**Background**
Owners of large, hilly gardens want a lawn kept short without laying a boundary wire or pushing a machine. Robots that skid round their turns tear the turf. We need a battery-driven robotic lawn mower with omni wheels that finds its own way.

**Goals**
- Mow 5000 m² within 24 hours, recharging included.
- Run 3 hours on a charge.
- Cut at least 360 mm wide, at any height from 30 to 60 mm.
- Travel at 0.5 m/s.
- Drive straight up and down slopes of 35°.
- Cross edges 40 mm high, and keep every wheel on the ground when one stands 50 mm above the others.
- Turn on the spot without tearing grass.
- Notice obstacles ahead, and stop on touching one.
- Stop the blades within 2 s of a stop command, a lift or a tilt.

**Constraints**
- 50,000 mowers a year.
- At most 760 mm long, 570 wide and 310 high; at most 20 kg, so that one adult can carry it.
- Outdoors all season in sun, rain and wet clippings, and hosed clean: IP56. Charging between 0 and 45 °C.
- Safety to IEC 60335-2-107.
- The charging station exists. The mower backs into it. Its two sprung contacts stand 30 mm apart, 157 mm above the ground, and press with 10 N each; its infrared beam is at 138 mm. It gives 25.4 V and 4 A.
- The garden's reference station for satellite positioning also exists.
- The maker assembles and tests in house and has a moulding shop. Its regular suppliers cover castings, forgings, sheet and tube work, machining, extrusions, springs, rubber, coatings, electronics, motors and battery packs.

The designer's answer:

**What the lawn and the slope ask**

At 0.382 m wide and 0.55 m/s the mower covers 0.382 × 0.55 × 3600 = 756 m² an hour, so 5000 m² takes 6.6 hours. That is three runs with two recharges of 2.5 hours (10 Ah at 4 A), or about 12 hours. The rest of the day is reserve for turns and overlap.

I budget 17.65 kg. A 35° slope asks 17.65 × 9.81 × sin 35° = 99 N at the tyres. Two driven wheels carrying half the weight would need a friction coefficient of 1.4, which grass doesn't give. Four driven wheels need 0.7, so all four are driven.

**Which wheels may slide sideways**

The mower steers by driving its sides at different speeds. The front wheels are omni wheels, so the nose slides across the grass while the lugged rear tyres hold the line. With omni wheels at all four corners, nothing would resist a side slope.

Each front wheel is 176 mm across and has two rows of eight rubber rollers. The rows are half a pitch apart, so one row carries while the other's gap passes the ground. The price is that the rear tyres take all the side load. Across a 20° slope they already need a friction coefficient of about 0.7, so steep banks are mown up and down.

**Four wheels on the ground, and a lift that is felt**

On a rigid chassis one raised wheel lifts another. Sprung arms at each wheel would cure that, but the discs hang on the chassis and the cutting height would sink with the springs. Instead, the front axle rocks on a lengthwise pin. With a track of 357 mm, a wheel 50 mm up needs 8°, or 9° when both wheels stand on their inner rollers, 320 mm apart; the axle has 10° each way. Two soft struts centre and damp it but carry little of the weight.

The pin's two blocks slide on upright shoulder screws. On the ground the nose rests on rubber buffers under the screws' heads. Lifted, the axle drops 6 mm and works a switch after 4.4 mm, which stops and brakes the discs without the controller.

**Motors inside the wheels**

Motors in the body would need jointed shafts to a rocking axle. A hub motor needs only a cable. Each gives 0.7 N m through a 7:1 planetary set, 4.4 N m after losses. The slope asks 99 N × 0.088 m / 4 = 2.2 N m a wheel.

The fixed shaft is turned and ground stainless steel, 15 mm with a 7 mm cable bore. A quarter of the weight at 3 g is 130 N, acting up to 79 mm outside the axle's face, at the outer rollers: 10.3 N m on 316 mm³, or 33 MPa. The axles and motor housings are die-cast A380, with bearing and shaft seats machined afterwards.

**Two discs that cannot touch**

A single 360 mm disc would leave 38 mm between its tips and each axle's line, and the front pivot's saddle alone needs 49 mm. It would stretch the wheelbase. Two discs side by side fit.

Their blades swing freely, so the circles must never overlap. Staggering the discs to close the line between them, at 190 mm spacing, needs a 74 mm offset; the tips then pass about 13 mm from the wheels, with the well's wall still to fit. I keep the discs level and 204 mm apart. The furthest corner of a blade reaches 73.65 + 23.8 = 97.4 mm, so 9.2 mm always remains on nominal sizes. The blades are 32 mm long for this: at 38 mm they would leave 3.6 mm, and only 0.6 mm with all tolerances taken one way, which wear of their pivots can use up. The cost is an uncut line about 12 mm wide, which the next mowing takes on shifted lanes.

Each disc carries four blades of hardened 420 steel, 0.7 mm thick, on shoulder screws. At 2800 rpm the tips run at 27.9 m/s and each blade pulls about 17 N. A 2 mm steel guard hangs from each motor, 4 mm under the blades at every height.

**Setting the height**

Both disc motors hang on one glass-filled nylon carrier, which slides on two 8 mm rods. A worm gear motor turns a Tr8 × 2 screw. Its 5° lead angle is just under the friction angle, about 6° at a coefficient of 0.1. Even without friction the deck would load the worm gear with only 25 N × 2 mm / 2π = 8 N mm, too little to drive it backward, so the height holds without power. The drive is rated for 150 N, against roughly 25 N of deck weight, and covers 25 to 70 mm in 14 s.

**A body in three mouldings**

At this volume moulds pay. The top and lower shells are ASA for sunlight, and the chassis is tougher PP. Walls are 2.5 mm; the top skin is 2.8 mm so that the melt reaches the nose. At both seams a rib presses a sponge cord into a groove. The sonar holes widen outward at 23°, which lets their slides draw square to the body. Most of the loaded smaller mouldings are glass-filled nylon or PP. Rollers, tyres and boots are moulded rubber.

**Seeing, touching, stopping**

A stereo camera and one ultrasonic sensor look ahead, and two more sensors look out to the sides; the mower slows before what they see. A satellite receiver under the tail's roof gives the position, with the garden's reference station. The bumper face moves 4 mm and its switches act at 2 mm. The stop button and a pull-out key break the drive relay's coil circuit directly. With that loop open, transistors short the windings of the wheel and disc motors as a brake.

In the cold the front axle's boots may be too stiff for the lift switch to work. A thermistor under the bumper's stem, in the shade, reads the outside air, and the controller keeps the discs off below 5 °C or without a reading.

**Power and cables**

The pack is 21.6 V, 10 Ah, behind the discs. One drive board serves all seven motors. Wheel cables run through the hollow shafts and the axles. The top shell's leads have loops that let it rise 150 mm.

**Building and servicing it**

Wheels, disc motors, front axle, frame, camera and bumper are built as units. The chassis takes the pivot saddle, cutting deck and front axle, then the lower shell, computer, battery and centre frame. The top shell closes it and is screwed from below. Rear axle, wheels, discs, guards, side rails, bumper and camera follow. A wheel comes off with one M6 screw and its plug; a blade with one screw.

**Check against the brief**

- 5000 m² in 24 hours: 6.6 + 2 × 2.5 = 11.6 hours by calculation without turns, and with a pack of twice the capacity 6.6 + 2 × 5 = 16.6 hours; to be tested.
- 3 hours: 216 Wh / 72 W = 3.0 hours on a level lawn with a new pack, with nothing in reserve. Missed on hilly lawns and as the pack ages, and on level lawns too once the wheel brakes draw their current. The pack needs more capacity, chosen from the draw measured on a hilly lawn with the brakes fitted, with ageing and an incomplete charge allowed for; recharging then takes longer.
- Height of cut: met, 25 to 70 mm against 30 to 60 mm.
- Width of cut: met, 382 mm against 360 mm, which is 394 mm over the tips less the 12 mm line.
- Speed: met, one turn a second × π × 0.176 m = 0.55 m/s against 0.5 m/s.
- 35° slope: torque met, with 4.4 / 2.5 = 1.8 times what the slope alone asks of a 20 kg mower; grip to be tested.
- 40 mm edge: the lowest fixed points, the rails' screw heads, clear about 48 mm. The deck must be raised first, because the guards hang below the blades. The climb is to be tested.
- One wheel 50 mm up: met, at most 9° of 10°.
- Turf, obstacle sensing, blade stop in 2 s, a season outdoors, IP56 and IEC 60335-2-107: to be tested.
- Stop on touch: missed at the sides. The bumper is 428 mm wide and the mower 513 mm, so 42 mm on each side has no switch. The bumper must be widened, or the sides given switches, before release.
- 50,000 a year: mould cavities and assembly times are still to be worked out.
- Size: about 690 × 513 × 276 mm as drawn, which leaves 70 mm of length, 57 of width and 34 of height for longer hubs and a larger battery bay; to be checked once the brakes and the pack are chosen.
- Mass: 17.65 kg as drawn. A pack of twice the capacity adds 1.35 kg, which leaves 20 − 17.65 − 1.35 = 1.0 kg for the four wheel brakes and the wider bumper or side switches; to be weighed with all of them.
- Charging station: position met; contacts and receiver sit at its heights. Its 25.4 V leaves only 0.2 V for the charging diodes when the pack reaches 25.2 V. Even Schottky diodes drop more at 4 A, so the current falls off early; a MOSFET switched as an ideal diode must replace them, and a full charge is then to be tested. The contacts push with 2 × 10 = 20 N, which the missing wheel brakes must hold. Charging is held off below 0 and above 45 °C.

Weak spots:
- With all tolerances and the carrier's sag in a bump taken one way, I estimate 6.2 mm between new blades; this needs a test. Wear of their pivots eats into that from both sides, so the handbook has each blade renewed with its screw once its play has grown by 1 mm, which leaves 4.2 mm.
- The axle's rubber boots must stay soft enough in the cold for the lift switch to work. A lift test at 5 °C, where the controller begins to allow the discs, is still to be passed; if it fails, that limit goes up to the lowest temperature at which it passes.
- Shorted windings are no parking brake, so on a slope the stopped mower creeps. Each wheel motor needs a spring-applied brake that holds more than 20 × 9.81 × sin 35° × 0.088 / 4 = 2.5 N m at the wheel without power, as the mower may grow to 20 kg; the current that releases it adds to the pack's load.
- If both rear wheels jam at full torque, two of the rear axle's four screws each pull 16 N m / 31 mm / 2 = 260 N in PP, which creeps. Their hold in aged bosses must be worked out and tested; if it falls short, they become through bolts.

Open points, not yet in the model that follows:
- Wheel brakes: no mower is released without them.
- The larger pack: it holds up release too, as the 3 hours depend on it.
- The wider bumper or side switches: they hold up release too.
- The ideal diode in the charging circuit.

design.py (build123d, millimetres) builds the pieces and their assembly, and ends with product, the parts list, where each made piece names the folder of its shop programs. Its other words: bodies: what moves as one, the first standing still; joins: how the copies of a body hold; joints: a tree, each at 0 in the pose drawn; stops: copies that meet at the end of a range; loops: pins that close a linkage; couples: gears, screws, belts and cables; followers: pushed along until they touch; rolls: how it runs on the floor; springs: their two ends; cables: drawn only; order: each copy with the way it comes from, and how far; show: about six seconds of the product at work; along: threaded on before the wire is fixed; slings: cloth or cord fast to two bodies; yearly: how many are made in a year; spec: the ratings, loads, sizes and flows of such a product; drives: what moves each axis; tools: tool points with their payload; unit: two parts of one bought reducer or screw. Part 1 of 5:

FILE: design.py
"""Four-wheel-drive robotic mower with omni wheels and two cutting discs.

X points to the mower's left, Y to its rear, Z up; the origin is on the ground under the front axle.
"""
import functools
import math
from bisect import bisect
from itertools import accumulate, pairwise

from build123d import *


# ---------------------------------------------------------------- body
WALL = 2.5
DRAFT, SHUT_LEAN = 0.8, 3  # and the lean of steel that shuts on steel
# At both seams a rib of the lower shell presses a sponge cord into a groove
SEAL_GAP, GROOVE_LIP, GROOVE_DEPTH = 1, 1, 3  # between the shells; the wall outside the groove; the groove and its cord
SEAL_RIB_IN, SEAL_SQUEEZE = 1.35, 0.8  # the rib begins this far inside the wall's face, and reaches this far into the groove
TONGUE_IN, TONGUE_T, TONGUE_H = 3, 1.2, 2.5  # the lip behind each groove
NOSE_Y, TAIL_Y = -103, 530
# Plan of the body at its seam, left half: x, y, corner radius
PLAN = [(46, NOSE_Y, 18), (73, 68, 22), (246, 152, 42), (237, 376, 8), (73, 457, 6), (51, TAIL_Y, 14)]
# Side views: y, z
SEAM = [(-200, 101), (68, 148), (162, 126), (324, 158), (376, 171), (457, 199), (600, 208)]
SILL_Z, AXLE_SILL, KEEL_Z, TAIL_FLOOR = 66, 61, 54, 104
# Where the lower shell stands on the chassis; the sill dips under the front axle
SILL = [(-200, 206), (-56, SILL_Z), (-40, SILL_Z), (-30, AXLE_SILL), (34, AXLE_SILL), (44, SILL_Z), (322, SILL_Z), (408, 116), (600, 116)]
TAIL_KNEE, TAIL_LEAN, TAIL_CORNER = 197, 7, (49, 527.2, 36)  # below this height the tail leans in; x, y and bearing of its corner's facet
KEEL = [(-200, 196), (-51, KEEL_Z), (326, KEEL_Z), (410, TAIL_FLOOR), (600, TAIL_FLOOR)]  # the chassis' underside
NOSE_LINE = [(-125, 114), (-103, 128), (-70, 149), (-30, 168), (10, 183), (50, 194), (87, 202), (190, 227), (256, 236), (330, 230), (560, 170)]
DOME_LINE = [(-125, 100), (60, 176), (111, 196), (170, 216), (210, 228), (256, 239), (310, 243), (360, 243), (411, 240.5), (560, 232)]
NOSE_SECTION = [(-125, 4, 96), (-10, 4, 88), (50, 2.5, 66), (90, 1, 63), (560, 1, 63)]  # y, fall at 50 from the middle, half width of the ridge
RIDGE_SLOPE, RIDGE_BLEND, VALLEY_BLEND = 0.9, 18, [(-125, 26), (130, 26), (200, 10), (260, 4), (560, 4)]
DOME_SECTION = [(-125, 0.38, 80, 90), (240, 0.38, 78, 90), (330, 0.33, 60, 64), (395, 0.315, 56, 34), (560, 0.315, 56, 34)]  # y, slope of its sides, where they begin, half width of that blend
# The flanks rise from the seam and round over into the top: y, angle, length of the rounding
FLANKS = [(-125, 46, 8), (-100, 50, 8), (-70, 83, 7), (-30, 83, 10), (56, 83, 10), (74, 70, 18), (100, 57, 30), (170, 61, 32), (260, 61, 24), (330, 60, 10), (560, 60, 10)]
SKIN_T = 2.8  # thicker than the other walls, so that the melt reaches the nose
SKIRT, FLANK_LEAN = 3.2, 90 - FLANKS[3][1]  # the band above the seam that holds the groove; the nose's lean at the brackets
SKIN_ROWS = [(-106, 4), (-90, 7), (-62, 15), (13, 7), (34, 4), (82, 7), (173, 5), (223, 9), (250, 16), (346, 21), (535, 0)]  # y, and the pitch of the skin's sections from there
# Facets of the rear deck, three corners each
WING_FACET = [(76, 382, 235), (181, 346.5, 202.3), (69, 455, 218.5)]
TAIL_FACET = [(76, 382, 235), (47, 525, 211.5), (69, 455, 218.5)]
DECK_FACET = [(0, 409, 239.4), (48, 409, 239.4), (0, 528, 217)]
WING_BEVEL = [(237, 376, 175), (73, 457, 203), (69, 453, 219)]
TAIL_BEVEL = [(73, 457, 203), (51, TAIL_Y, 208), (69, 453, 219)]
END_BEVEL = [(0, TAIL_Y, 209), (40, TAIL_Y, 209), (0, 524, 219)]
# Ultrasonic sensors: centre of the face, and its bearing from straight ahead
SONARS = [((0, 50, 204), 0), ((110, 196, 211), 69), ((-110, 196, 211), -69)]
# Each looks out of a pod and along a scoop: the pod's height, length and half width, and the scoop's
TEARDROPS = [((21.5, 62, 43), (2, 30, 26)), ((13.5, 48, 26), (11.5, 80, 26))]
SONAR_SEAT, SEAT_FLARE, SONAR_STEP = 23.5, 2, 11  # the flat for its ring, and its draft; the skin's step from pod to scoop is drawn together from this far
SONAR_D, SONAR_HOLE, SONAR_RING_D = 15.5, 18.4, 22
SONAR_CONE = 23  # the holes widen outward, so that slides draw out of them square to the body
ARCH = [(275, 312), (275, 570), (61, 570), (61, 356, 9)]  # room for a rear wheel
WING_RIM = 5.5  # the lower shell's edge under each wing
WING_RIB_X = (95, 135, 175)
GRIP = [(177, 73, 9), (310, 75, 9), (308.5, 147, 8), (171, 114, 9)]  # hand recess: y, z; its rear edge has draft
GRIP_DEPTHS = [(60, 3), (99, 7), (108, 19), (160, 17)]  # z, depth
GRIP_LEDGE = GRIP_DEPTHS[2][0] - WALL
AXLE_NOTCH = [(-29, 55), (29, 55), (26, 116, 5), (-26, 116, 5)]  # y, z
TAIL_WINDOW = (34, 127, 193)  # half width, bottom, top
# Screws that close the body, from below: x, y, height at which the chassis' tower meets the top shell
SHELL_SCREWS = [(0, -61, 138), (48, 62, 170), (172, 158, 156), (192, 282, 176), (36, 506.5, 205)]
WING_SCREWS = [(82, 428, 190), (190, 384, 174)]  # these draw each wing of the lower shell up to the top shell
RAMP_SCREWS = [(49, 385, 110)]  # and these the chassis' ramp to a lug of the lower shell
GRILLE_AT, GRILLE_HOLES, GRILLE_PITCH, GRILLE_D = (76, 394), (4, 7), 3, 1.5  # the buzzer sounds through the left wing
TOWER_BORE = 8.4
LAMP_FLOOR = [(324, 163), (400, 182)]  # y, z
LAMP_NOTCH = [(220, 327), (262, 327), (262, 400), (205, 400)]
LAMP_FOOT = [(220.4, 327.4), (238, 327.4), (236, 374.5), (208.1, 387)]
LAMP_TOP, LAMP_Z = [(220.8, 327.8), (225, 327.8), (215, 379), (209.4, 383)], 185
LAMP_LED, LAMP_RIM = (228, 344), 1.3  # the lens' foot has an upright rim, so that it ends in no feather edge

# ---------------------------------------------------------------- screws for plastics: pilot, clearance hole, boss
BIG_PILOT, BIG_CLEAR, BIG_BOSS = 3.1, 4.4, 7.8
SMALL_PILOT, SMALL_CLEAR, SMALL_BOSS = 2.3, 3.3, 5.8
INSERT_D, INSERT_LENGTH = 5, 6  # the hole for an M4 heat-set insert, and the root of its knurl

# ---------------------------------------------------------------- controls on the back
STOP_PLAN = [(19, 331, 5), (45, 377, 6), (34, 394, 5)]
STOP_Y, STOP_STEM, STOP_PILOT = 362, 12, 5
STOP_SLEEVE, STOP_WIPER = (201, 246), (16, 3)  # the stem's guide is so long that a press on a corner cannot jam it; its seal
STOP_GUTTER = 4  # drains the button's well at each wing
STOP_GATE = (344, 5)  # y and d of a post under the button, where the sprue is cut off
STOP_FLOOR, STOP_SHOULDER, STOP_TOP, STOP_TRAVEL = 238, 247, 252, 3
KEYPAD_PLAN = [(25, 284, 13), (33, 306, 5), (61, 306, 12), (61, 334, 12), (35, 334, 10), (24, 313, 6)]
KEYS = [(10, 298, 242.6), (47, 320, 241.6)]  # x, y, top
KEY_D, KEY_SEAT, KEY_SHEET, KEY_SQUEEZE, KEY_SWITCH_H = 15, 233, 1.5, 0.7, 3.8
KEY_BOARD = (68, 283, 352, 225)  # half width, front, rear, underside
KEY_BOARD_SCREWS = [(0, 313), (30, 290), (62, 335)]
BOARD_T = 1.6
RAIN_AT, RAIN_SIZE, RAIN_STEM = (0, 256, 235.5), (20, 17), 8
SWITCH_SIZE, SWITCH_PLUNGER, SWITCH_TRAVEL = (13.3, 5.3, 6.5), 3.4, 2.4  # it switches at 0.8 of its stroke, and is pressed this far
SWITCH_PRESSED = SWITCH_SIZE[2] + SWITCH_PLUNGER - SWITCH_TRAVEL
SWITCH_SCREW_X = -SWITCH_SIZE[0] / 2 - 3  # a washer under this screw holds the switch in its pocket
STOP_SWITCH_Y, STOP_HELD = 348, 1.6  # at rest the stem's striker holds the switch in this far; 0.8 of the button's travel opens it
STRIKER_R, STRIKER_TOP = 17, KEY_BOARD[3] - SWITCH_SIZE[2] - SWITCH_PLUNGER + STOP_HELD
BUMPER_SPRING, STOP_SPRING = (1.4, 14, 17.5, 20), (1.5, 24, 11.5, 16)  # wire, outside, fitted, free

# ---------------------------------------------------------------- camera
CAMERA_SEAT = [(87, 203), (190, 228)]  # y, z of the base's underside
CAMERA_PLAN = [(20, 98, 3), (25, 82, 4), (45, 82, 7), (52, 186, 7), (31, 186, 4), (23, 172, 3)]
CAMERA_SCREWS = [(35, 91), (42, 177)]
BASE_T, FOOT_D, FOOT_DEPTH, FOOT_RISE = 3, 9, 3, 4.5
PEDESTAL, PEDESTAL_TOP = (27, 101, 162), 229
FIN_X, FIN_RUNS = (31.5, 35, 38.5, 42), ((104, 146), (149, 167))
POCKET, POCKET_FLOOR, GASKET_T, GASKET_REBATE = (27, 102, 163), 186, 1.5, 1.2
CAMERA_PLUGS = [(-14, 134, 13), (0, 146, 11), (14, 134, 12)]  # x, y, diameter
PANEL_THREAD, PANEL_HOLE, PANEL_STEM, PANEL_FLANGE = 10, 10.3, 9, 15  # M10 x 0.75 on the connectors and the vent
PANEL_GROOVE = (12.8, 0.8)  # in each flange, for an O-ring 10 x 1
HEAD_SECTION = [(30, 229, 4), (53, 235, 6), (59, 242, 4), (59, 254, 4), (55, 258, 3), (24, 266, 12)]  # x, z
HEAD_FRONT, HEAD_WAIST, HEAD_BACK, HEAD_WALL = 102, 150, 168, 2
HEAD_SCREWS, HEAD_HOLE = [(17, 122)], (0, 140, 14)
LENS_X, LENS_Z, MODULE_SCREW_X, MODULE_Y = 45, 247, 27, 118
LENS_PORT, LENS_GLASS = 14, (17, 0.7)
BACK_SCREW, BACK_SEAT = (52.5, 246), 152  # x, z of the rear cover's screws; y of their seats
CHIN = [(15, 229), (11, 235.5)]  # x, z: a step of the housing's floor that notches the window
ROOF_SECTIONS = [(99, (25.5, 269.6), (26.5, 269.3), 61.5), (142, (18, 276), (28, 271), 61.5), (167, (17, 271), (27, 268.5), 56)]  # y; x, z of its two creases; x of its eave
ROOF_EAVE, ROOF_SOFFIT, ROOF_T, ROOF_NOTCH, ROOF_REST_X = 260, 4.5, 2, (18, 31), 13
ROOF_TAB, TAB_T, TAB_RIB = (111, 139, 250.5), 1.4, (1.4, 0.8)  # front, rear, bottom; width and height of its three ribs
TAB_HOOK = (0.9, 2.2)  # reach and height; it snaps into a groove of the housing

# ---------------------------------------------------------------- chassis
WELL = [(66, 86, 14), (222, 162, 30), (222, 305, 12), (66, 337, 14)]
WELL_ROOF = 98
DECK = WELL_ROOF + WALL
# Ribs on the well's roof carry the deck to the well's front and rear walls; they pass under the computer and the lowered carrier
ROOF_RIB_X, ROOF_RIB_T, ROOF_RIB_LOW = (13, 19.5), 1.9, 8
ROOF_RIB = [(86, ROOF_RIB_LOW), (168, ROOF_RIB_LOW), (175, 15), (290, 15), (337, 4)]  # y, height
RAIL_SCREWS = [(230, 172), (230, 268), (228, 306)]
RAIL_OUTER = [(236, 89), (257.5, 150, 120), (249, 352)]
RAIL_SIDE = [(89, 51), (95, 78, 3), (124, 78, 4), (136, 65, 4), (315, 65, 3), (320, 86, 3), (346, 86, 4), (352, 51)]  # y, z
RAIL_BOTTOM, RAIL_TOP, RAIL_POCKETS = 51, 65, range(173, 310, 22)
TAIL_RIBS = (-36, -12, 12, 36)
VENT_AT = (0, 60)
CABLE_LANE, CABLE_FORKS = 47, (172, 250)  # x of the front wheels' cables on the well's roof, and y of the forks that hold them

# ---------------------------------------------------------------- axles and struts
WHEEL_R, WHEELBASE, REAR_SET_OUT = 88, 436, 5
AXLE_SWING, AXLE_BEAM, AXLE_STOP_Y = 10, (50, 10, 9.5), 7.2  # the beam's half sizes; it lands on two ribs of the chassis
AXLE_END, AXLE_NECK, CABLE_BORE, CABLE_HOLE = 118, 22, 11.6, 12  # the ways in the axles and in the chassis pass a wheel's plug
AXLE_SEAT, AXLE_GLAND = (15, 22), (14, 30)  # d, depth; the O-ring passes the screw's hole untouched and seals in the smaller bore
AXLE_SECTION = [(7.5, -14), (13.7, -7), (14, 0), (13.7, 7), (7.5, 14)]  # y, z of the block at each end
AXLE_FLUTE = [(8.2, 15), (8.4, 11.8), (12.9, 6.7), (15, 6.5), (15, 15)]  # sunk into its upper facets
AXLE_BOOT = [(23.8, 2), (23.8, 7), (19.5, 5.5), (19.5, 9.8), (15.2, 8.3), (15.2, 12.5), (10.5, 10.5), (10.5, 15)]  # r, z of its folds' inside
AXLE_BOOT_WALL = (0.9, 1.2)  # along r and z; thin, so that the boots let the lifted axle drop
SHAFT_SCREW_X, SHAFT_SCREW_SEAT, SHAFT_SCREW_LENGTH = 103, 16.5, 12
# The front axle is a pendulum; the struts centre and damp it. Its pin lies in two blocks that slide on upright guide screws. On the ground
# the nose rides on a rubber buffer under each screw's head
PIVOT_D, PIVOT_LENGTH, PIVOT_HALF, PIVOT_DROP, PIVOT_PLAY, BUFFER_T = 10, 55, 14, 6, 0.3, 3
GUIDE_Y, GUIDE_D, GUIDE_LENGTH, GUIDE_SEAT, GUIDE_THREAD = 39, 10, 30, 72, (8, 13)  # ISO 7379 shoulder screws
BLOCK_D, BLOCK_FACE, BLOCK_SPAN = 19, PIVOT_HALF + 1 + PIVOT_PLAY, (GUIDE_SEAT + PIVOT_DROP + 1, GUIDE_SEAT + GUIDE_LENGTH - BUFFER_T - 1)
SADDLE_TOP, SADDLE_T, SADDLE_SKIRT = 70, 3, 59.5
SADDLE_SPINE, SADDLE_BAR, SADDLE_SCREW_X = 11, (43, 10), 36  # half sizes
REAR_BOX, REAR_SCREWS, REAR_RIB_X = (59, 24, 12), [(44, -15.5), (44, 15.5)], (0, 36, 52)
REAR_FIN_X, REAR_FIN_DROP = 70, 33
REAR_CABLE_X = 46
REAR_DRAINS, DRAIN_D = [(18, 0)], 4  # in the floor of the rear axle's box, between its ribs
STRUT_AT, STRUT_LEAN = (99, -4, 158), 20  # where the strut passes the bracket's top
# Each strut is captive at both ends: its ball stud is bolted into a turret of the bracket, under the cap, and its eye to a lug of the axle
STRUT_TOP, STRUT_FOOT, STRUT_BALL = 14.5, -59, 8  # ball centres along the strut, and the upper ball
STRUT_EYE, EYE_BALL = (12.4, 4.6), 9  # outside and width; its ball is as wide as it is across
STRUT_SPRING = (1.2, 19, 58, 79)  # wire, outside, fitted, free; soft, so that the nose stays on its buffers on a climb
STRUT_SEAT, STRUT_STROKE, STRUT_TILT = -49, 17, 5  # stroke and tilt each way
UPPER_SEAT = STRUT_SEAT + STRUT_SPRING[2]
LUG_T, LUG_R, LUG_DRAFT = 8, 5.2, 1.5
BRACKET_PLAN = [(-46.5, -43), (30, -5.5, 18.5), (-33, 63.5)]
BRACKET_SKIRT, BRACKET_PLATE, BRACKET_TUBE, BRACKET_RELIEF = 10, 3.2, (35.4, 17), 0.7  # its tube: d and depth; its panels are sunk by the last
BRACKET_WINDOW = [(-39.5, -20, 1.5), (-35, -20, 2), (-27.5, -14, 2), (-22, 28, 3), (-27, 36, 2), (-32.4, 36, 1.5)]
BRACKET_PANELS = [
    [(-42.6, -38, 0.8), (2, -16.3), (-10, -7), (-34.4, -23), (-40.7, -23, 0.8)],
    [(-24.6, -13, 0.8), (-12, -4.8), (-8, 7), (-19.8, 24, 0.8)],
    [(-30.5, 57, 0.8), (-32.8, 39, 0.8), (-25.6, 39), (-6, 10), (7, 16)],
]
BRACKET_POCKETS = [  # under the panels, round the bosses of its screws
    [(-29, -31.4, 1), (-7, -20.6, 1), (-17, -10, 1.5), (-34.4, -22.8, 1), (-40, -22.8, 1), (-40.4, -27, 1), (-29, -27, 1)],
    [(-24.8, -12, 1), (-18.6, -7.4, 1), (-18, 4, 3), (-13, 14, 1), (-19.6, 24, 1)],
    [(-25.4, 39.6, 1), (-11.4, 16, 1.5), (2, 20.6, 1), (-15, 39.6, 1)],
    [(-29.6, 56.4, 1), (-30.6, 47.4, 1), (-21.8, 47.4, 1)],
]
BRACKET_SEAT, BRACKET_SINK = (-44, 55.5, 10.5), 0.6  # in the nose's flank: y from and to, height; depth
BRACKET_SCREW_Y, BRACKET_SCREW_DROP, BRACKET_PAD = (-31, 39), 6.5, 4.5
TURRET_D, TURRET_TOP, TURRET_WALL, TURRET_DRAFT = 28.4, 24.5, 2.3, 2.7
CAP_D, CAP_HIGH, CAP_GRIP = 33, 27, (13, 19, 43)
CAP_INSERT = TURRET_TOP + 4  # the cap is screwed by hand onto the stud's end, over its nut

# ---------------------------------------------------------------- hub motor, along its axis from the mower's middle
# d, from, to. Only the cover's bearing (k5) and the stator are pressed on; the seal's track and the other seats are slip fits
SHAFT_STEPS = [(13.97, 88, 97), (14.97, 97, 132.5), (15, 132.5, 140), (19, 140, 148), (14.03, 148, 161), (11.97, 161, 196), (9.97, 196, 202)]
STATOR_SEAT, ROTOR_SEAT = SHAFT_STEPS[4], SHAFT_STEPS[5]
SHAFT_BORE, SHAFT_POCKET, SHAFT_GROOVE = (7, 139), (6.2, 5), (11.6, 90.5, 92.5)  # d and end; d and floor; d, from, to
PLANETS_AT, SHAFT_FLATS = 186, 10.2  # from here the shaft has two flats, so far across
CABLE_EXIT = (5.5, 137, 45)  # the slanted hole for the motor's cable and its sleeve: d, where it meets the axis, angle
DRUM_D, DRUM_END, FLANGE_D, FLANGE = 78, 206, 100, (144, 151)
DRUM_MOUTH, DRUM_PILOT, RING_SEAT, RING_SHOULDER, DRUM_FLOOR = 76.4, 74, 71, 189, 196
BOLT_R, WHEEL_BOLTS, COVER_BOLTS = 45, (4, 11.25), (8, 33.75)  # count, first angle
COVER_T, COVER_NOSE, COVER_RIBS = 4, 123, 12
SEAL_AT, COVER_BEARING_AT, ROTOR_BEARINGS_AT = 125, 133, (161, 166.5)
HUB_RATIO = 7
SEAT_FIT, RING_FIT, END_PLAY = 0.01, 0.09, 0.2  # a bearing's seat and the ring gear's are this much too small; the drum's play along its shaft
BOND_FIT = 0.04  # a seat in which a bearing is bonded is this much too large
CAP_SCREW_R, CAP_SEAT = 35, 209
HUB_CAP = [(0, 217), (27, 216.5), (31, 215), (41, 212.5), (45, 211), (45.2, 210), (45.2, 208.5), (42.8, 208.5), (42.5, 209), (30, 209), (29.5, 212.5), (26.5, 214), (0, 214.5)]
WHITE_RING = [(39.6, 206), (47, 206), (52, 208), (59.5, 215), (61.5, 218.3), (62.6, 218.3), (62.7, 217), (65, 217), (64.9, 221, 1.5), (60.2, 221, 2), (57.6, 216.6, 6), (50.8, 210.2, 6), (46.5, 208.5), (39.7, 208.5)]

# ---------------------------------------------------------------- wheels
ROWS, ROLLERS, ROLLER_CIRCLE = (160, 197), 8, 72
ROLLER_LENGTH, ROLLER_NOSE, ROLLER_EDGE, ROLLER_CORE_D = 38.4, 0.9, 3.5, 10.5  # over its core, which stands out at both ends; radius of the rubber's shoulders
ROLLER_PLAY = 0.6  # at each end, with room for the nylon core to swell in wet grass
ROLLER_GROOVES, ROLLER_GROOVE, ROLLER_BRIDGES = (-11.6, -5.8, 0, 5.8, 11.6), (2, 1.6), (4, 1.8)  # width and depth; count and width of the bridges in each
PIN_D, PIN_LENGTH, KNUCKLE_D, KNUCKLE_CIRCLE, ARM_T = 4, 55, 14.5, 74.5, 4
KNUCKLE_HOLLOW = (72, 3.8, 6, 4.2)  # cored from the joint face: radius, width, length, depth
CARRIER_RIM, CARRIER_FLOOR, CLAMP_HUB = 51.4, 2.5, 9
WHEEL_TURN = (39.5, 35, 0, 8)
RIM_R, RIM_FROM, RIM_TO, RIM_RIBS = 75, 138, 211, 8
TYRE_FROM, TYRE_TO, TREAD_R, SHOULDER_R, LUGS = 141, 221, 82.5, 77, 8

# ---------------------------------------------------------------- cutting deck, heights above the blades
CUT_HEIGHT, CUT_RANGE = 60, (25, 70)
DISC_X, DISC_Y = 102, 220  # the discs run level, so far apart that their blades cannot meet however they swing
DISC = [(6, 11), (30, 11), (38, 9), (56, 3.5), (64, 2.5), (83, 2.5), (83.2, 1.5), (85, 1.5), (85, 3.7), (84.8, 5.5), (64.5, 5.5), (57, 6.5), (39, 12), (30.5, 14), (6, 14)]
BLADE, BLADE_HOLE, BLADE_HOLE_PITCH, BLADE_BEVEL = (32, 18, 0.7), 6.1, 12, 20  # so short that the blades stay apart on worn pivots too
BLADES, BLADE_R, BLADE_PAD = 4, 73, 1.3
HUB_SCREW_R, HUB_D, HUB_SPAN = 11, 32, (14, 21)
SPINDLE_STEPS = [(8.03, 12, 21), (10, 21, 41), (14, 41, 57), (11.97, 57, 88), (10, 88, 96)]
CAN_D, CAN_BOTTOM, CAN_FLANGE, CAN_FLANGE_D, CAN_SCREW_R = 56, 23, (96, 100), 78, 34
STATOR_D, STATOR_AT, STATOR_STACK, DISC_SEAL_AT, DISC_BEARINGS_AT = 50, 57, 14, 25, (33, 88)
LID_T, LID_FINS, LID_CABLE, LID_SLOT = 3, (-14, -8.4, -2.8, 2.8, 8.4, 14), (-20, 0, 6), 4.4  # the lead slides into its hole through the slot
# Each guard hangs on an arm from its motor, so that it stays under the blades' tips at every cutting height
GUARD_T, GUARD_TOP, GUARD_R, GUARD_SLOT, GUARD_SCREW = 2, -4, (85, 116), (97, 103, 19), (109.5, 38)  # the slots: from, to, and where they begin
GUARD_SIDE, GUARD_TIP, GUARD_BEND = (48, 56), (58.5, 8, 30), 3  # half lengths of the outer strip; the inner strip's bend, its tip and their angle; the bend's inner radius
ARM_TOP, ARM_WEB, ARM_SKIRT, ARM_SCREWS = 24, 3, 16, (22, 3, 60)  # its screws: radius, count, first angle
ARM_HUB_R, ARM_WALL, ARM_HALF = 30.5, (105, 108.5), 45
ARM_RIM, ARM_DRAFT, ARM_GATE, ARM_BOSS_CORE = 3.4, 1.5, 9, (4, 12)  # the skirt's thickness; the gate's width; d and depth of the core in each boss
ARM_PILOT, GUARD_PILOT = 3.5, 2.4  # for tapping screws in aluminium: cored in the can, drilled in the arm
CARRIER_TOP, CARRIER_T, CARRIER_R, CARRIER_WAIST = 96, 3, 46, 27
CAN_GLAND = (61.2, 1.2)  # in the carrier under each can's flange, for an O-ring 57 x 1.5
COLLAR_D, COLLAR_H, CUFF_GRIP, BOOT_WALL, BOOT_FOLDS, BOOT_DEPTH = 80, 6, 0.2, 1.8, 2, 10.5
CLAMP_D, CLAMP_WIDTH = COLLAR_D + 2 * (BOOT_WALL - CUFF_GRIP), 5  # between collar and closed clamp a cuff of 2 is squeezed to 1.6
ROD_X, ROD_D, ROD_LENGTH, ROD_FLOAT, BUSH_SPAN = 34, 8, 90, 0.3, (87, 109)  # the right rod floats sideways in its sockets
LIFT_LEAD, NUT_SCREW_X, LEAD_SCREW_TOP, LIFT_MOTOR_Z = 2, 8, 181.5, 196
LIFT_MOTOR_SCREWS = [(-8, -9), (-8, 9), (25, -9), (25, 9)]  # worm gear motor 46 x 32
LIFT_SHAFT, COUPLING = (6, 14, 2.5, 11), (13, 173.5, 190.5)  # d, length, its flat's distance and length; d, from, to
HOME_AT = (0, 202)
THRUST_SEAT = COUPLING[2] + 1.2  # a flanged bush under the motor takes the lead screw's upward thrust

# ---------------------------------------------------------------- electrics
BATTERY = (38, 345, 497, 119, 179)  # half width, front, rear, bottom, top: 6 x 4 cells of 18650
FRAME_Z = 181
FRAME_PLAN = [(46, 170, 8), (46, 236, 4), (134, 236, 6), (134, 352, 6), (56.5, 352, 4), (56.5, 488, 6), (28, 502, 4)]
FRAME_LEGS = [(28, 180, 112.5), (40, 278, 112.5), (48.5, 478, 118.5)]  # x, y, foot; the lift stands between the first two pairs
FRAME_RIB_X, FRAME_RIB_TOP = (20, 40), 194
DRIVE_BOARD = (130, 240, 348, 192)  # half width, front, rear, underside
DRIVE_BOARD_SCREWS = [(125, 245), (125, 343), (42, 245), (42, 343)]
DRIVER_HOLES = [(*FRAME_LEGS[1][:2], 9)]  # through the board to the frame's screws, so that the two come out as one
COMPUTER, COMPUTER_SCREWS = (50, 98, 166, 110, 130), [(56, 106), (56, 158)]
SOCKET_Z, SOCKET_LENGTH = 117, 5
FRONT_SOCKET_X, SONAR_SOCKET_Y, LINK_SOCKET_Y = (-11, 0, 11, 22), 124, 140  # the computer's: for the camera and the nose's sonar, and on its sides
# Plugs on the drive board: x, y of their pins. Those of the motors, the battery and the charger lie flat and face the board's edge
PORTS = {
    "left disc": (119, 263), "right disc": (-119, 263), "left front wheel": (119, 299), "right front wheel": (-119, 299),
    "left rear wheel": (119, 327), "right rear wheel": (-119, 327), "left lamp": (80, 344), "right lamp": (-80, 344),
    "battery": (-22, 331.5), "charger": (-56, 334.5), "thermistor": (-8.5, 344), "antenna": (3, 344), "keypad": (22, 344), "dock": (55, 344), "key": (67, 344),
    "lift": (66, 244.5), "bumper": (-12, 244.5), "drop": (-23, 244.5), "home": (-32, 244.5), "computer": (-58, 244.5),
}
PLUG_PEGS = [(x + 5.8, y + v, 3) for x, y in PORTS.values() if x > 100 for v in (-2.35, 2.35)]  # of the motors' Micro-Fit sockets
BATTERY_POLES, BATTERY_WINDOW = 7.2, (-8, 392, 46, 18)  # pitch of the XT60 plug, 16 x 8; x, y and sizes of the frame's window that passes it
KEY_BOARD_PORTS = {"drive": (33, 306), "rain": (0, 288)}
ANTENNA_AT, ANTENNA_D, ANTENNA_SCREW_R = (0, 440, 191), 70, 31

# ---------------------------------------------------------------- bumper and tail
BUMPER_SECTIONS, BUMPER_EDGE = [(-126, 214, 75, 125), (-157, 196, 83, 118)], 3.5  # y, half width, bottom, top; radius round its front
BUMPER_NOTCH = [(131, -125), (112, -140, 4)]
BUMPER_TRAVEL, BUMPER_Z, BUMPER_SWITCH_X = 4, 101, 179
BUMPER_POST_X = 60  # the springs sit near the stem, so that they do not bend the face's ends away from the switches
BUMPER_BACK, BUMPER_CUP, BUMPER_WING = -116.5, -137, (166, 202, 92, 109, -103)  # the wings: x from and to, z from and to, y of their ends
NEST, NEST_HOOD = (-140.5, 200, 83.5, 117.5), (127, 117.8, 121.2)  # the carrier's box in the face: y, half width, bottom, top; its raised middle: half width, front and rear height
BUMPER_GUIDE_X, BUMPER_IDLE = (138, 190), 1.2  # the face's ribs ride on that box; the gap before its switches
BUMPER_SLOTS, INDICATOR = (20, 20, 17, 2, 1.2), (-133, 12, 3)  # along the carrier's top: count, pitch, length, width, depth; y, length and depth
INDICATOR_BRIDGE = [(20, 115.6), (4, 112.4)]  # x, z; it carries the box's top wall across, under the indicator's slot
BRIDGE_CORE = [(-119, [(22, 119), (22, 118.4), (4, 114.8)]), (-134, [(9, 116.6), (9, 116), (4, 115)])]  # y, and x, z of the hollow over it
STEM, STEM_SKIRT, BUMPER_LEADS = (31, -71, 96, 4), 84, 88.7  # half width, end, top, thickness; the lower edge at its end; height of the hole for the leads
STEM_SCREWS, STEM_PLUG, STEM_SPIGOT = [(22, -82)], (0, -82, 10), 12  # two spigots of the chassis take the blows, and the screws only hold it on
AIR_SENSOR, AIR_SENSOR_SIZE = (5, -104), (6, 10, 3)  # x, y; it hangs under the stem's roof, in the shade
PANEL_Z, CONTACT, CONTACT_TAB, CONTACT_AT = 160, (24, 17, 0.6), 4, [(15, -3)]  # each contact's two tabs are folded over behind the panel
PANEL_FACE, PANEL_BACK, PANEL_LIP = 1, -2, (1.7, 1.2)  # from the inside of the wall; the width of its lip, and the floor of the wall's rebate
PANEL_SCREW, PANEL_BOSS, CLAMP_T = (8, 28.5), -9.5, 2.5  # two clamps behind the wall draw it into the rebate
PANEL_GATE, WINDOW_GATE = (0, 10, 4), 20  # x, y, d of the post for its sprue; x of the window's sprue, over a pocket
IR_WINDOW, SERVICE_AT, SERVICE_SIZE, KEY_AT, KEY_SIZE = (0, -22, 56, 16), (-13, 19.5), (32, 24), (18, 19.5), (12, 22)


# ================================================================ shapes that many pieces use
def tan(degrees):
    return math.tan(math.radians(degrees))


def polar(r, degrees):
    return r * math.cos(math.radians(degrees)), r * math.sin(math.radians(degrees))


def ring_of(r, count, first=0):
    return [polar(r, first + 360 * k / count) for k in range(count)]


def both(points):
    """Each point, and its twin on the right side."""
    return [(side * p[0], *p[1:]) for p in points for side in ((1, -1) if p[0] else (1,))]


def whole(half):
    """A closed outline from its left half."""
    return [*half, *[(-p[0], *p[1:]) for p in half[::-1] if p[0]]]


def along(table, u, column=1):
    """The value of a table of (u, value) rows, on straight lines between them."""
    k = min(max(bisect(table, u, key=lambda row: row[0]), 1), len(table) - 1)
    (u0, v0), (u1, v1) = ((row[0], row[column]) for row in table[k - 1:k + 1])
    return v0 + (v1 - v0) * (u - u0) / (u1 - u0)


def outline(corners, plane=Plane.XY):
    """A face with straight sides through corners (u, v) or (u, v, radius)."""
    points, turns = [Vector(c[0], c[1]) for c in corners], []
    for k, (corner, p) in enumerate(zip(corners, points)):
        if len(corner) < 3 or not corner[2]:
            turns.append([p])
            continue
        a, b = (points[k - 1] - p).normalized(), (points[(k + 1) % len(points)] - p).normalized()
        half = math.acos(a.dot(b)) / 2
        run = corner[2] / math.tan(half)
        turns.append([p + a * run, p + (a + b).normalized() * corner[2] * (1 / math.sin(half) - 1), p + b * run])
    edges = []
    for turn, following in zip(turns, turns[1:] + turns[:1]):
        if len(turn) == 3:
            edges.append(Edge.make_three_point_arc(*turn))
        if (following[0] - turn[-1]).length > 1e-6:
            edges.append(Edge.make_line(turn[-1], following[0]))
    face = Face(Wire(edges))
    return (face if face.normal_at().Z > 0 else -face).moved(plane.location)


def inset(corners, by):
    """The corners of an outline drawn in by a distance, or by one distance for each corner."""
    points, drawn = [Vector(c[0], c[1]) for c in corners], []
    sense = math.copysign(1, sum(a.cross(b).Z for a, b in zip(points, points[1:] + points[:1])))
    for k, (corner, p) in enumerate(zip(corners, points)):
        a, b = (p - points[k - 1]).normalized(), (points[(k + 1) % len(points)] - p).normalized()
        step = by[k] if isinstance(by, list) else by
        q = p + Vector(0, 0, sense).cross(a + b) * (step / (1 + a.dot(b)))
        radius = corner[2] if len(corner) > 2 else 0
        drawn.append((q.X, q.Y, radius and max(radius - step * math.copysign(1, sense * a.cross(b).Z), 0.6)))
    return drawn


def box_corners(u0, u1, v0, v1, radius=0):
    return [(u0, v0, radius), (u1, v0, radius), (u1, v1, radius), (u0, v1, radius)]


def centred(x, y, wide, high, radius=0):
    return box_corners(x - wide / 2, x + wide / 2, y - high / 2, y + high / 2, radius)


def prism(corners, z0, z1, draft=0, plane=Plane.XY):
    """An outline at z0, extruded to z1; it narrows on the way by its draft."""
    if draft < 0:
        return prism(inset(corners, abs(z1 - z0) * tan(draft)), z1, z0, -draft, plane)
    face = outline(corners, plane.offset(z0))
    way = plane.z_dir * (z1 - z0)
    return Solid.extrude_taper(face if z1 > z0 else -face, way, draft) if draft else Solid.extrude(face, way)


def block(x0, x1, y0, y1, z0, z1, draft=0, radius=0):
    return prism(box_corners(x0, x1, y0, y1, radius), z0, z1, draft)


def post(u, v, z0, z1, d, draft=0, plane=Plane.XY):
    """A round boss or hole of diameter d at z0, which narrows toward z1 by its draft."""
    base = Plane(plane.from_local_coords((u, v, z0)), plane.x_dir, plane.z_dir * math.copysign(1, z1 - z0))
    high = abs(z1 - z0)
    return Solid.make_cone(d / 2, d / 2 - high * tan(draft), high, base) if draft else Solid.make_cylinder(d / 2, high, base)


def boss(u, v, tip, root, d, plane=Plane.XY, draft=DRAFT):
    """A drafted round boss or cored hole that is d across at its tip."""
    return post(u, v, root, tip, d + 2 * abs(tip - root) * tan(draft), draft, plane)


def rib(a, b, root, tip, thick, draft=DRAFT, plane=Plane.XY):
    """A straight rib from a to b that is this thick at its root."""
    side = (Vector(*b) - Vector(*a)).normalized().cross(Vector(0, 0, thick / 2))
    return prism([(p[0] + way * side.X, p[1] + way * side.Y) for p, way in ((a, 1), (b, 1), (b, -1), (a, -1))], root, tip, draft, plane)


def gate_pad(x, wide, z0, z1):
    """The flat on a round rim where a casting's gate is trimmed off."""
    return block(x - math.copysign(1.5, x), x + math.copysign(0.05, x), -wide / 2, wide / 2, z0, z1)


def eased(solid, r, axis=Axis.Z, end=0):
    """With the edges rounded at its first or last end along an axis."""
    return solid.fillet(r, solid.faces().sort_by(axis)[end].edges())


def tube(outside, bore, z0, z1):
    return turned(box_corners(bore / 2, outside / 2, z0, z1))


def spun(solid, count, first=0):
    """Copies of a solid, evenly round Z."""
    return [solid.rotate(Axis.Z, first + 360 * k / count) for k in range(count)]


def stepped(steps, chamfer_by=0.4, least=2):
    """The section of a shaft of (d, from, to) steps, with a lead-in where it grows by least or more."""
    corners = [(0, steps[0][1])]
    for k, (d, z0, z1) in enumerate(steps):
        r, before, after = d / 2, steps[k - 1][0] if k else 0, steps[k + 1][0] if k + 1 < len(steps) else 0
        corners += [(r - chamfer_by, z0), (r, z0 + chamfer_by)] if d - before >= least else [(r, z0)]
        corners += [(r, z1 - chamfer_by), (r - chamfer_by, z1)] if d - after >= least else [(r, z1)]
    return [*corners, (0, steps[-1][2])]


def slope(profile, lift=0):
    """The plane of a straight side view of two (y, z) rows."""
    (y0, z0), (y1, z1) = profile
    return Plane((0, y0, z0 + lift), (1, 0, 0), (0, z0 - z1, y1 - y0))


def between(solid, low, high):
    return one(one(solid.split(low, Keep.TOP)).split(high, Keep.BOTTOM))


def turned(profile, plane=Plane.XY):
    """A section of (r, z) corners, revolved about the plane's normal."""
    return Solid.revolve(section(profile), 360, Axis.Z).moved(plane.location)


def section(profile):
    """A sketch of (r, z) corners, to revolve about Z."""
    return outline(profile, Plane.XZ)


def lofted(*sections):
    """Straight faces through sections (corners, plane)."""
    return Solid.make_loft([outline(corners, plane).outer_wire() for corners, plane in sections], ruled=True)


def under(profile, lift=0):
    """All that lies below a side view of (y, z) rows."""
    return prism([*[(y, z + lift) for y, z in profile], (profile[-1][0], -100), (profile[0][0], -100)], -400, 400, plane=Plane.YZ)


def facet(corners):
    """The plane through three corners, with its normal upward."""
    a, b, c = map(Vector, corners)
    normal = (b - a).cross(c - a).normalized()
    return Plane(a, z_dir=normal if normal.Z > 0 else -normal)


def above(facets, depth=0):
    """The room over all of these facets, each sunk by depth."""
    room = block(-300, 300, -200, 600, 0, 320)
    for corners in facets:
        room = room.split(facet(corners).offset(-depth), Keep.TOP)
    return room


def mirrored(solid):
    return [solid, solid.mirror(Plane.YZ)]


def one(shape):
    """The largest solid of a result."""
    solids = [s for part in (shape if isinstance(shape, list) else [shape]) for s in part.solids()]
    return solids[0] if len(solids) == 1 else max(solids, key=lambda s: s.volume)


def common(a, b):
    return one(a.intersect(b))


# ================================================================ the body's skin
def flowing(table, u, step=5):
    """A table's values with their corners faired out."""
    return [sum(along(table, u + step * k / 2, column) * (9 - abs(k)) for k in range(-8, 9)) / 81 for column in range(1, len(table[0]))]


def blend_low(a, b, width):
    """The lower of two values, rounded over where they are less than width apart."""
    return min(a, b) - max(width - abs(a - b), 0) ** 2 / (4 * width)


def blend_high(a, b, width):
    return -blend_low(-a, -b, width)


def nose_half(y):
    return along([(py, px) for px, py, _ in PLAN[:2]], y)


def inward(x, y, k):
    """Distance from the plan's side between corners k and k + 1."""
    (x0, y0, _), (x1, y1, _) = PLAN[k:k + 2]
    return ((x0 - x) * (y1 - y0) + (y - y0) * (x1 - x0)) / math.hypot(x1 - x0, y1 - y0)


def inside_plan(x, y):
    """Distance from the seam along the nose, the body's front and its side."""
    front = blend_low(inward(x, y, 1), inward(x, y, 2), 26)
    nose = inward(x, y, 0)
    return blend_high(nose, blend_low(front, 80, 20), 9 + max(nose, front, 0) * 0.9)


@functools.cache
def spine(y):
    """All that shapes the section at y."""
    return *flowing(NOSE_LINE, y), *flowing(DOME_LINE, y), *flowing(VALLEY_BLEND, y), *flowing(SEAM, y, 2), flowing(NOSE_SECTION, y), flowing(DOME_SECTION, y), flowing(FLANKS, y, 2.5)


def roof(x, y):
    """Height of the top shell: a dome and the nose's ridge, blended, on flanks that rise from the seam."""
    x, (ridge, crest, valley, seam, (crown, half), (fall, start, blend), (angle, rounding)) = abs(x), spine(y)
    dome = crest - fall * (blend_high(x - start, 0, blend) + blend_high(-x - start, 0, blend) - 2 * blend_high(-start, 0, blend))
    nose = blend_low(ridge - crown * (x / 50) ** 2, ridge - RIDGE_SLOPE * (x - half), RIDGE_BLEND)
    top, (run, rise) = blend_high(nose, dome, valley), polar(rounding, angle)
    past = blend_low(inside_plan(x, y), y - NOSE_Y, 14) - (top - seam - SKIRT) * run / rise  # from the sharp shoulder
    if past < -run:
        return top + past * rise / run
    share = (math.sqrt(run * rounding + (rounding - run) * min(past, rounding)) - run) / (rounding - run)
    return top - rise * (1 - share) ** 2


def teardrop(x, y, depth, sonar, shapes):
    """How far a sonar's pod and scoop move the skin."""
    (cx, cy, _), bearing = sonar
    ahead, side = Vector(*polar(1, bearing - 90)), polar(1, bearing)
    u, v = (x - cx) * ahead.X + (y - cy) * ahead.Y + depth, (x - cx) * side[0] + (y - cy) * side[1]
    pod, scoop = (high * max(1 - (v / half) ** 2 - (u / long) ** 2, 0) ** 2 for high, long, half in shapes)
    share = 0.5 + 0.5 * math.sin(math.pi / 2 * max(-1, min(1, u / SONAR_STEP)))
    draw = 0.9 * u * math.exp(-(u / SONAR_STEP / 1.3) ** 4 - (v / SONAR_SEAT / 0.8) ** 4)
    return Vector(0, 0, pod * (1 - share) - scoop * share) - ahead * draw


def skin_point(x, y, depth):
    normal = Vector(roof(x - 0.2, y) - roof(x + 0.2, y), roof(x, y - 0.2) - roof(x, y + 0.2), 0.4).normalized()
    point = Vector(x, y, roof(x, y)) - normal * depth
    near = [(sonar, shapes) for sonar, shapes in zip(SONARS, TEARDROPS) if math.dist((x, y), sonar[0][:2]) < max(long for _, long, _ in shapes)]
    return sum((teardrop(point.X, point.Y, depth, *drop) for drop in near), point)


@functools.cache
def skin_stations(y, count=38):
    """Steps along the section at y, from the middle to just outside the seam; they are closer at the side sonar and on the flank."""
    (sonar_x, sonar_y, _), edge = SONARS[1][0], bisect(range(2600), 1.5, key=lambda x: -inside_plan(x / 10, y)) / 10
    fine = [(x, roof(x, y)) for x in (edge * math.sin(math.pi / 2 * k / 200) for k in range(201))]
    closer = lambda x: 1 + math.exp(-((x - sonar_x) / 26) ** 2 - ((y - sonar_y) / 60) ** 2) + 0.6 * (x / edge) ** 6
    lengths = list(zip(accumulate((math.dist(a, b) * closer(a[0]) for a, b in pairwise(fine)), initial=0), (x for x, _ in fine)))
    return [along(lengths, lengths[-1][0] * k / count) for k in range(count + 1)]


@functools.cache
def under_roof(depth):
    """All that lies under the top shell's skin, or this deep under it, with a flat for each sonar's ring."""
    stations = [y0 + pitch * k for (y0, pitch), (y1, _) in pairwise(SKIN_ROWS) for k in range(round((y1 - y0) / pitch))] + [SKIN_ROWS[-1][0]]
    halves = [[skin_point(x, y, depth) for x in skin_stations(y)] for y in stations]
    rows = [[*[Vector(-p.X, p.Y, p.Z) for p in half[:0:-1]], *half] for half in halves]
    skin = Shell.make_loft([Wire([Edge.make_spline(row, parameters=list(range(len(row))))]) for row in rows])
    stop_room = prism(inset(whole(STOP_PLAN), 1), STOP_FLOOR - 2, STOP_TOP)  # the well's posts stand above the skin
    before, behind = zip(*[sonar_seat(sonar_plane(*s), min(depth, WALL)) for s in SONARS])
    return one(Solid.extrude(skin.face(), (0, 0, -250)).fuse(*behind, *([] if depth else [stop_room])).cut(*before))


@functools.cache
def walls(depth, lean):
    """The plan as an upright body, drawn in by depth at the seam. It narrows upward (lean 1) or downward (lean -1)."""
    start, end = (40, 270)[::lean]
    corners = whole(PLAN)
    return prism(inset(corners, [depth - abs(along(SEAM, c[1]) - start) * tan(DRAFT) for c in corners]), start, end, DRAFT)


def sonar_plane(centre, bearing):
    """A sonar's face: its normal looks out and a little up, its Y is up."""
    return Plane(centre, (*polar(1, bearing), 0), (*polar(1, bearing - 90), tan(2)))


def sonar_seat(plane, depth):
    """Before and behind the flat that takes a sonar's ring, or the one this deep inside it, which is open downward."""
    r = (SONAR_SEAT - depth) / 2
    before, behind = (post(0, 0, -depth, way * 14 - depth, 2 * r, -SEAT_FLARE, plane) for way in (1, -1))
    return before, prism(whole([(r + 0.8, -r - 5), (r, r, r - 0.5)]), -depth, -14 - depth, -SEAT_FLARE, plane) if depth else behind


def deck_height(x, y):
    """Height of the top shell, with the facets of its rear deck."""
    wing, tail, deck = (facet(corners).intersect(Axis((abs(x), y, 0), (0, 0, 1))).Z for corners in (WING_FACET, TAIL_FACET, DECK_FACET))
    return min(roof(x, y), max(wing, tail), deck)


def hood(depth):
    """The plan under the rear deck's facets, or the room this deep inside it."""
    body = walls(depth and TONGUE_IN + TONGUE_T, 1)
    for facets in ([WING_FACET, TAIL_FACET], [WING_BEVEL, TAIL_BEVEL]):
        body = one(body.cut(*mirrored(above(facets, depth))))
    return one(body.cut(above([DECK_FACET], depth), above([END_BEVEL], depth)))


def flank_point(y, drop=0):
    """On the nose's left flank, this far under the bracket's top."""
    z = STRUT_AT[2] + (y - STRUT_AT[1]) * tan(STRUT_LEAN) - drop
    return Vector(nose_half(y) - (z - along(SEAM, y) - SKIRT) * tan(FLANK_LEAN), y, z)


def flank_plane(side, y, drop=0):
    """On the floor of a bracket's seat: the normal points out, X along the bracket's top."""
    along_top = flank_point(y + 1) - flank_point(y)
    normal = along_top.cross(flank_point(y) - flank_point(y, 1)).normalized()
    origin, along_top, normal = (Vector(side * v.X, v.Y, v.Z) for v in (flank_point(y, drop) - normal * BRACKET_SINK, along_top, normal))
    return Plane(origin, along_top, normal)


def bracket_screw_planes(side):
    """Each screw is square to its drafted pad."""
    out, up = polar(1, DRAFT)
    return [Plane(flank_plane(side, y, BRACKET_SCREW_DROP).origin, (0, 1, 0), (side * out, 0, up)) for y in BRACKET_SCREW_Y]


def bracket_seats():
    """Each with the holes of its two screws."""
    front, rear, high = BRACKET_SEAT
    long = (flank_point(rear) - flank_point(front)).length
    seat = prism([(-0.4, 0.3), (long + 0.4, 0.3), (long - 1.8, -high), (0.6, -high)], 0, 3, -16, flank_plane(1, front))
    return mirrored(one(seat.fuse(*[boss(0, 0, -BRACKET_PAD - 1, 2, 4.2, plane, 2) for plane in bracket_screw_planes(1)])))


def sonar_holes():
    return [boss(0, 0, -WALL - 1, 0.5, SONAR_HOLE - 2 * tan(SONAR_CONE), sonar_plane(*s), SONAR_CONE) for s in SONARS]

def keypad_recess():
    """It follows the roof."""
    floor = Face.make_surface_from_array_of_points([[(x, y, roof(x, y) - 0.5) for x in range(-70, 71, 10)] for y in range(278, 341, 10)])
    return common(prism(whole(KEYPAD_PLAN), 230, 250), Solid.extrude(floor, (0, 0, 30)))


def camera_foot_z(y):
    return along(CAMERA_SEAT, y) - FOOT_DEPTH


def camera_seat(grow, sink):
    return one(prism(inset(whole(CAMERA_PLAN), -0.5 - grow), 190, 240, -DRAFT).split(slope(CAMERA_SEAT, -sink), Keep.TOP))


def pocket_corners(grow=0):
    half, front, rear = POCKET
    return box_corners(-half - grow, half + grow, front - grow, rear + grow, 7 + grow)


def lamp_notch(grow):
    return one(prism(inset(LAMP_NOTCH, -grow), 160, 215, -DRAFT).split(slope(LAMP_FLOOR, -grow), Keep.TOP))


@functools.cache
def tongue():
    """The top shell's lip, which reaches into the lower shell, before it is hollowed."""
    return one(common(walls(TONGUE_IN, -1), under(SEAM, 0.5)).cut(under(SEAM, -SEAL_GAP - TONGUE_H)))


@functools.cache
def seam_groove():
    """In the top shell's edge, outside its lip."""
    ring = common(walls(GROOVE_LIP, 1), under(SEAM, GROOVE_DEPTH))
    return one(ring.cut(under(SEAM), walls(TONGUE_IN, -1)))


def stop_stem(low, high, play=0):
    """The stop button's stem, or its bore; both have the same draft."""
    return boss(0, STOP_Y, low, high, STOP_STEM + play - 2 * (STOP_SLEEVE[1] - low) * tan(0.5), draft=0.5)


def stop_posts():
    """In the stop button's well: the mouth of its sleeve, and the post for the sprue."""
    return [boss(0, y, STOP_SLEEVE[1], STOP_FLOOR - 1, d) for y, d in ((STOP_Y, STOP_WIPER[0] + 3.6), STOP_GATE)]


@functools.cache
def top_shell_bores():
    """All that goes right through its wall."""
    foot, mouth = STOP_SLEEVE
    return [
        *sonar_holes(), *bracket_seats(), stop_stem(foot - 1, mouth + 1, 0.3),
        *[post(x, y, POCKET_FLOOR + 1, POCKET_FLOOR - 4, PANEL_HOLE) for x, y, _ in CAMERA_PLUGS],
        *[post(x, y, KEY_SEAT - 1, 250, KEY_D + 0.6, -DRAFT) for x, y, _ in both(KEYS)],
        post(*RAIN_AT[:2], RAIN_AT[2] + 1, RAIN_AT[2] - 4, RAIN_STEM),
        *[post(x, y + 6, 160, 175, 2.6, -4) for x, y in both([LAMP_LED])],
    ]


@functools.cache
def top_shell_outside():
    """The top shell before it is hollowed."""
    rain_x, rain_y = RAIN_SIZE[0] / 2, RAIN_SIZE[1] / 2
    mouth, (wing_x, wing_y, _) = STOP_SLEEVE[1], STOP_PLAN[1]
    with BuildPart() as shell:
        add(hood(0))
        add(under(SEAM), mode=Mode.SUBTRACT)
        add(tongue())
        add([
            seam_groove(), keypad_recess(), *mirrored(lamp_notch(0)),
            camera_seat(0, 0.2),
            one(prism(inset(whole(STOP_PLAN), -0.5), STOP_FLOOR, 250, -2).cut(*stop_posts())),
            block(-rain_x, rain_x, RAIN_AT[1] - rain_y - 6, RAIN_AT[1] + rain_y, RAIN_AT[2], 245, -6, 2),
        ], mode=Mode.SUBTRACT)
        add([
            *mirrored(prism(centred(wing_x + 4, wing_y, 16, STOP_GUTTER), STOP_FLOOR, 243, -10)),
            post(0, STOP_Y, mouth + 1, mouth - STOP_WIPER[1], STOP_WIPER[0]),
            prism(pocket_corners(), POCKET_FLOOR, 240, -DRAFT),
            one(prism(pocket_corners(4), 195, 240).split(slope(CAMERA_SEAT, -GASKET_REBATE), Keep.TOP)),
            *[boss(x, y, camera_foot_z(y), 240, FOOT_D + 0.6) for x, y in both(CAMERA_SCREWS)],
        ], mode=Mode.SUBTRACT)
        add([*[post(x, y, camera_foot_z(y) + 1, camera_foot_z(y) - 9, INSERT_D) for x, y in both(CAMERA_SCREWS)], *top_shell_bores()], mode=Mode.SUBTRACT)
        add(under_roof(0), mode=Mode.INTERSECT)
    return one(shell.part)


def bracket_pad(plane):
    """Inside the flank: a flat for a screw's seal, which runs up to the roof."""
    return prism([(-4.6, -4.6, 3), (4.6, -4.6, 3), (5.6, 34), (-5.6, 34)], -BRACKET_PAD, 0, plane=plane)


@functools.cache
def top_shell_room():
    """The hollow of the top shell, with the bosses and wells that hang into it."""
    rain_x, rain_y = RAIN_SIZE[0] / 2 + WALL, RAIN_SIZE[1] / 2 + WALL
    board_top = KEY_BOARD[3] + BOARD_T
    hanging = [
        prism(pocket_corners(WALL), POCKET_FLOOR - WALL, 250, -DRAFT),
        common(camera_seat(WALL, WALL + 1.5), block(-60, 60, 60, POCKET[1] + 6, 240, 190, DRAFT)),  # where the seat cuts into the nose's pod
        prism(inset(whole(STOP_PLAN), -0.5 - WALL), STOP_FLOOR - WALL, 250, -2),
        boss(0, STOP_Y, STOP_SLEEVE[0], STOP_FLOOR, STOP_STEM + 3.8),
        block(-rain_x, rain_x, RAIN_AT[1] - rain_y - 6, RAIN_AT[1] + rain_y, RAIN_AT[2] - WALL, 245, -6, 2 + WALL),
        *mirrored(lamp_notch(WALL)),
        *[pad for plane in bracket_screw_planes(1) for pad in mirrored(bracket_pad(plane))],
        *[boss(x, y, KEY_SEAT, 250, KEY_D + 4.6) for x, y, _ in both(KEYS)],
        *[boss(x, y, camera_foot_z(y) - 11, 240, 9) for x, y in both(CAMERA_SCREWS)],
        *[boss(x, y, camera_foot_z(y) - 2, 240, FOOT_D + 4.6) for x, y in both(CAMERA_SCREWS)],
        *[one(boss(x, y, z, 250, BIG_BOSS).cut(post(x, y, z, deck_height(x, y) - 5, BIG_PILOT))) for x, y, z in both(SHELL_SCREWS)],
        *[one(boss(x, y, z, 250, BIG_BOSS).cut(post(x, y, z, max(z + 11, deck_height(x, y) - 6), BIG_PILOT))) for x, y, z in both(WING_SCREWS)],
        *[one(boss(x, y, board_top, 250, SMALL_BOSS).cut(post(x, y, board_top, roof(x, y) - 2, SMALL_PILOT))) for x, y in both(KEY_BOARD_SCREWS)],
    ]
    return common(one(hood(WALL).cut(*hanging).cut(*top_shell_bores())), under_roof(SKIN_T))


def make_top_shell():
    with BuildPart() as shell:
        add(top_shell_outside())
        add(top_shell_room(), mode=Mode.SUBTRACT)
    return shell.part


@functools.cache
def wheel_arch(grow):
    return prism(inset(ARCH, -grow), 220, 40, -DRAFT)


def tail_facet(x, y, bearing):
    """A leaning face of the tail: its normal points out, its Y is up."""
    return Plane((x, y, TAIL_KNEE), (*polar(1, 180 - bearing), 0), (*polar(1, 90 - bearing), -tan(TAIL_LEAN)))


def tail_facets():
    x, y, bearing = TAIL_CORNER
    return tail_facet(0, TAIL_Y, 0), tail_facet(x, y, bearing), tail_facet(-x, y, -bearing)


@functools.cache
def lower_walls(depth):
    body = walls(depth, -1)
    for plane in tail_facets():
        body = one(body.split(plane.offset(-depth), Keep.BOTTOM))
    return body


@functools.cache
def waist(depth):
    """The plan below the wings, drawn in by depth."""
    return one(lower_walls(depth).cut(*mirrored(wheel_arch(depth))))


@functools.cache
def tub(depth):
    """The lower shell as a solid, or the room this deep inside it."""
    arches = mirrored(common(wheel_arch(depth), under(SEAM, depth - SEAL_GAP - WING_RIM)))
    return one(lower_walls(depth).cut(*arches, *mirrored(grip(depth))))


def side_plane():
    """The left wall: X runs along it to the rear, Y up, the normal out."""
    (x0, y0, _), (x1, y1, _) = PLAN[2:4]
    return Plane((along([(y0, x0), (y1, x1)], 0) - 0.5, 0, 0), (x1 - x0, y1 - y0, 0), (y1 - y0, x0 - x1, 0))


def grip(grow):
    plane = side_plane()
    mouth = prism(inset(GRIP, -grow - 1), 4, -26, 5, plane)
    across = Plane(plane.origin, plane.z_dir, -plane.x_dir)
    floor = prism([(10, 60), *[(-depth - grow, z - grow * (90 < z < 120)) for z, depth in GRIP_DEPTHS], (10, 160)], -150, -330, plane=across)
    return common(mouth, floor)


def axle_wall_plane(side):
    """In the middle of the wall where the front axle leaves the nose: the normal points out, Y up."""
    (x0, y0, _), (x1, y1, _) = PLAN[:2]
    y = 2
    x = nose_half(y) - (along(SEAM, y) - WHEEL_R) * tan(DRAFT) - WALL / 2
    return Plane((side * x, y, WHEEL_R), (x1 - x0, side * (y1 - y0), 0), (side * (y1 - y0), x0 - x1, -math.hypot(x1 - x0, y1 - y0) * tan(DRAFT)))


def notch_corners(grow=0):
    return inset([(c[0], c[1] - WHEEL_R, *c[2:]) for c in AXLE_NOTCH], -grow)


def tail_plane():
    """On the inside of the tail's wall: the normal points out, X to the mower's right, Y up."""
    return Plane(tail_facet(0, TAIL_Y, 0).location * Pos(0, PANEL_Z - TAIL_KNEE, -WALL))


def tail_window(grow=0):
    half, low, high = TAIL_WINDOW
    return box_corners(-half - grow, half + grow, low - PANEL_Z - grow, high - PANEL_Z + grow, 4 + grow)


def tail_opening():
    """The window through the tail's wall with its rebate, bevelled outward."""
    lip, floor = PANEL_LIP
    return one(prism(tail_window(-0.2), -1, WALL, -11).fuse(prism(tail_window(lip + 0.1), floor, WALL + 1, -11))).moved(tail_plane().location)


def wing_rib(x):
    y = along([(ARCH[3][0], ARCH[3][1]), ARCH[0]], x) - 1
    top = along(SEAM, y) - WING_RIM
    gusset = prism([(y - 1.5, top - 27), (y + 26, along(SEAM, y + 26) - WING_RIM), (y - 1.5, top)], x - 2, x + 2, plane=Plane.YZ)
    return common(gusset, rib((x, y - 5), (x, y + 40), top + 12, top - 28, 2.4))


def tower(x, y, top, grow):
    return boss(x, y, top - WALL + grow, KEEL_Z - 4, TOWER_BORE + 2 * grow)


def wing_hollows():
    """The seats and holes of the wings' screws."""
    return [s for x, y, z in both(WING_SCREWS) for s in (tower(x, y, z, 0), post(x, y, z - WALL - 1, z, BIG_CLEAR))]


def ramp_lug(x, y, z0, z1, draft=DRAFT):
    """From a ramp screw out to the tail's wall."""
    r, wall = BIG_BOSS / 2 + 0.2, ARCH[3][0] - WALL
    return prism([(x - r, y - r, r - 0.1), (wall, y - r), (wall, y + r), (x - r, y + r, r - 0.1)], z0, z1, draft)
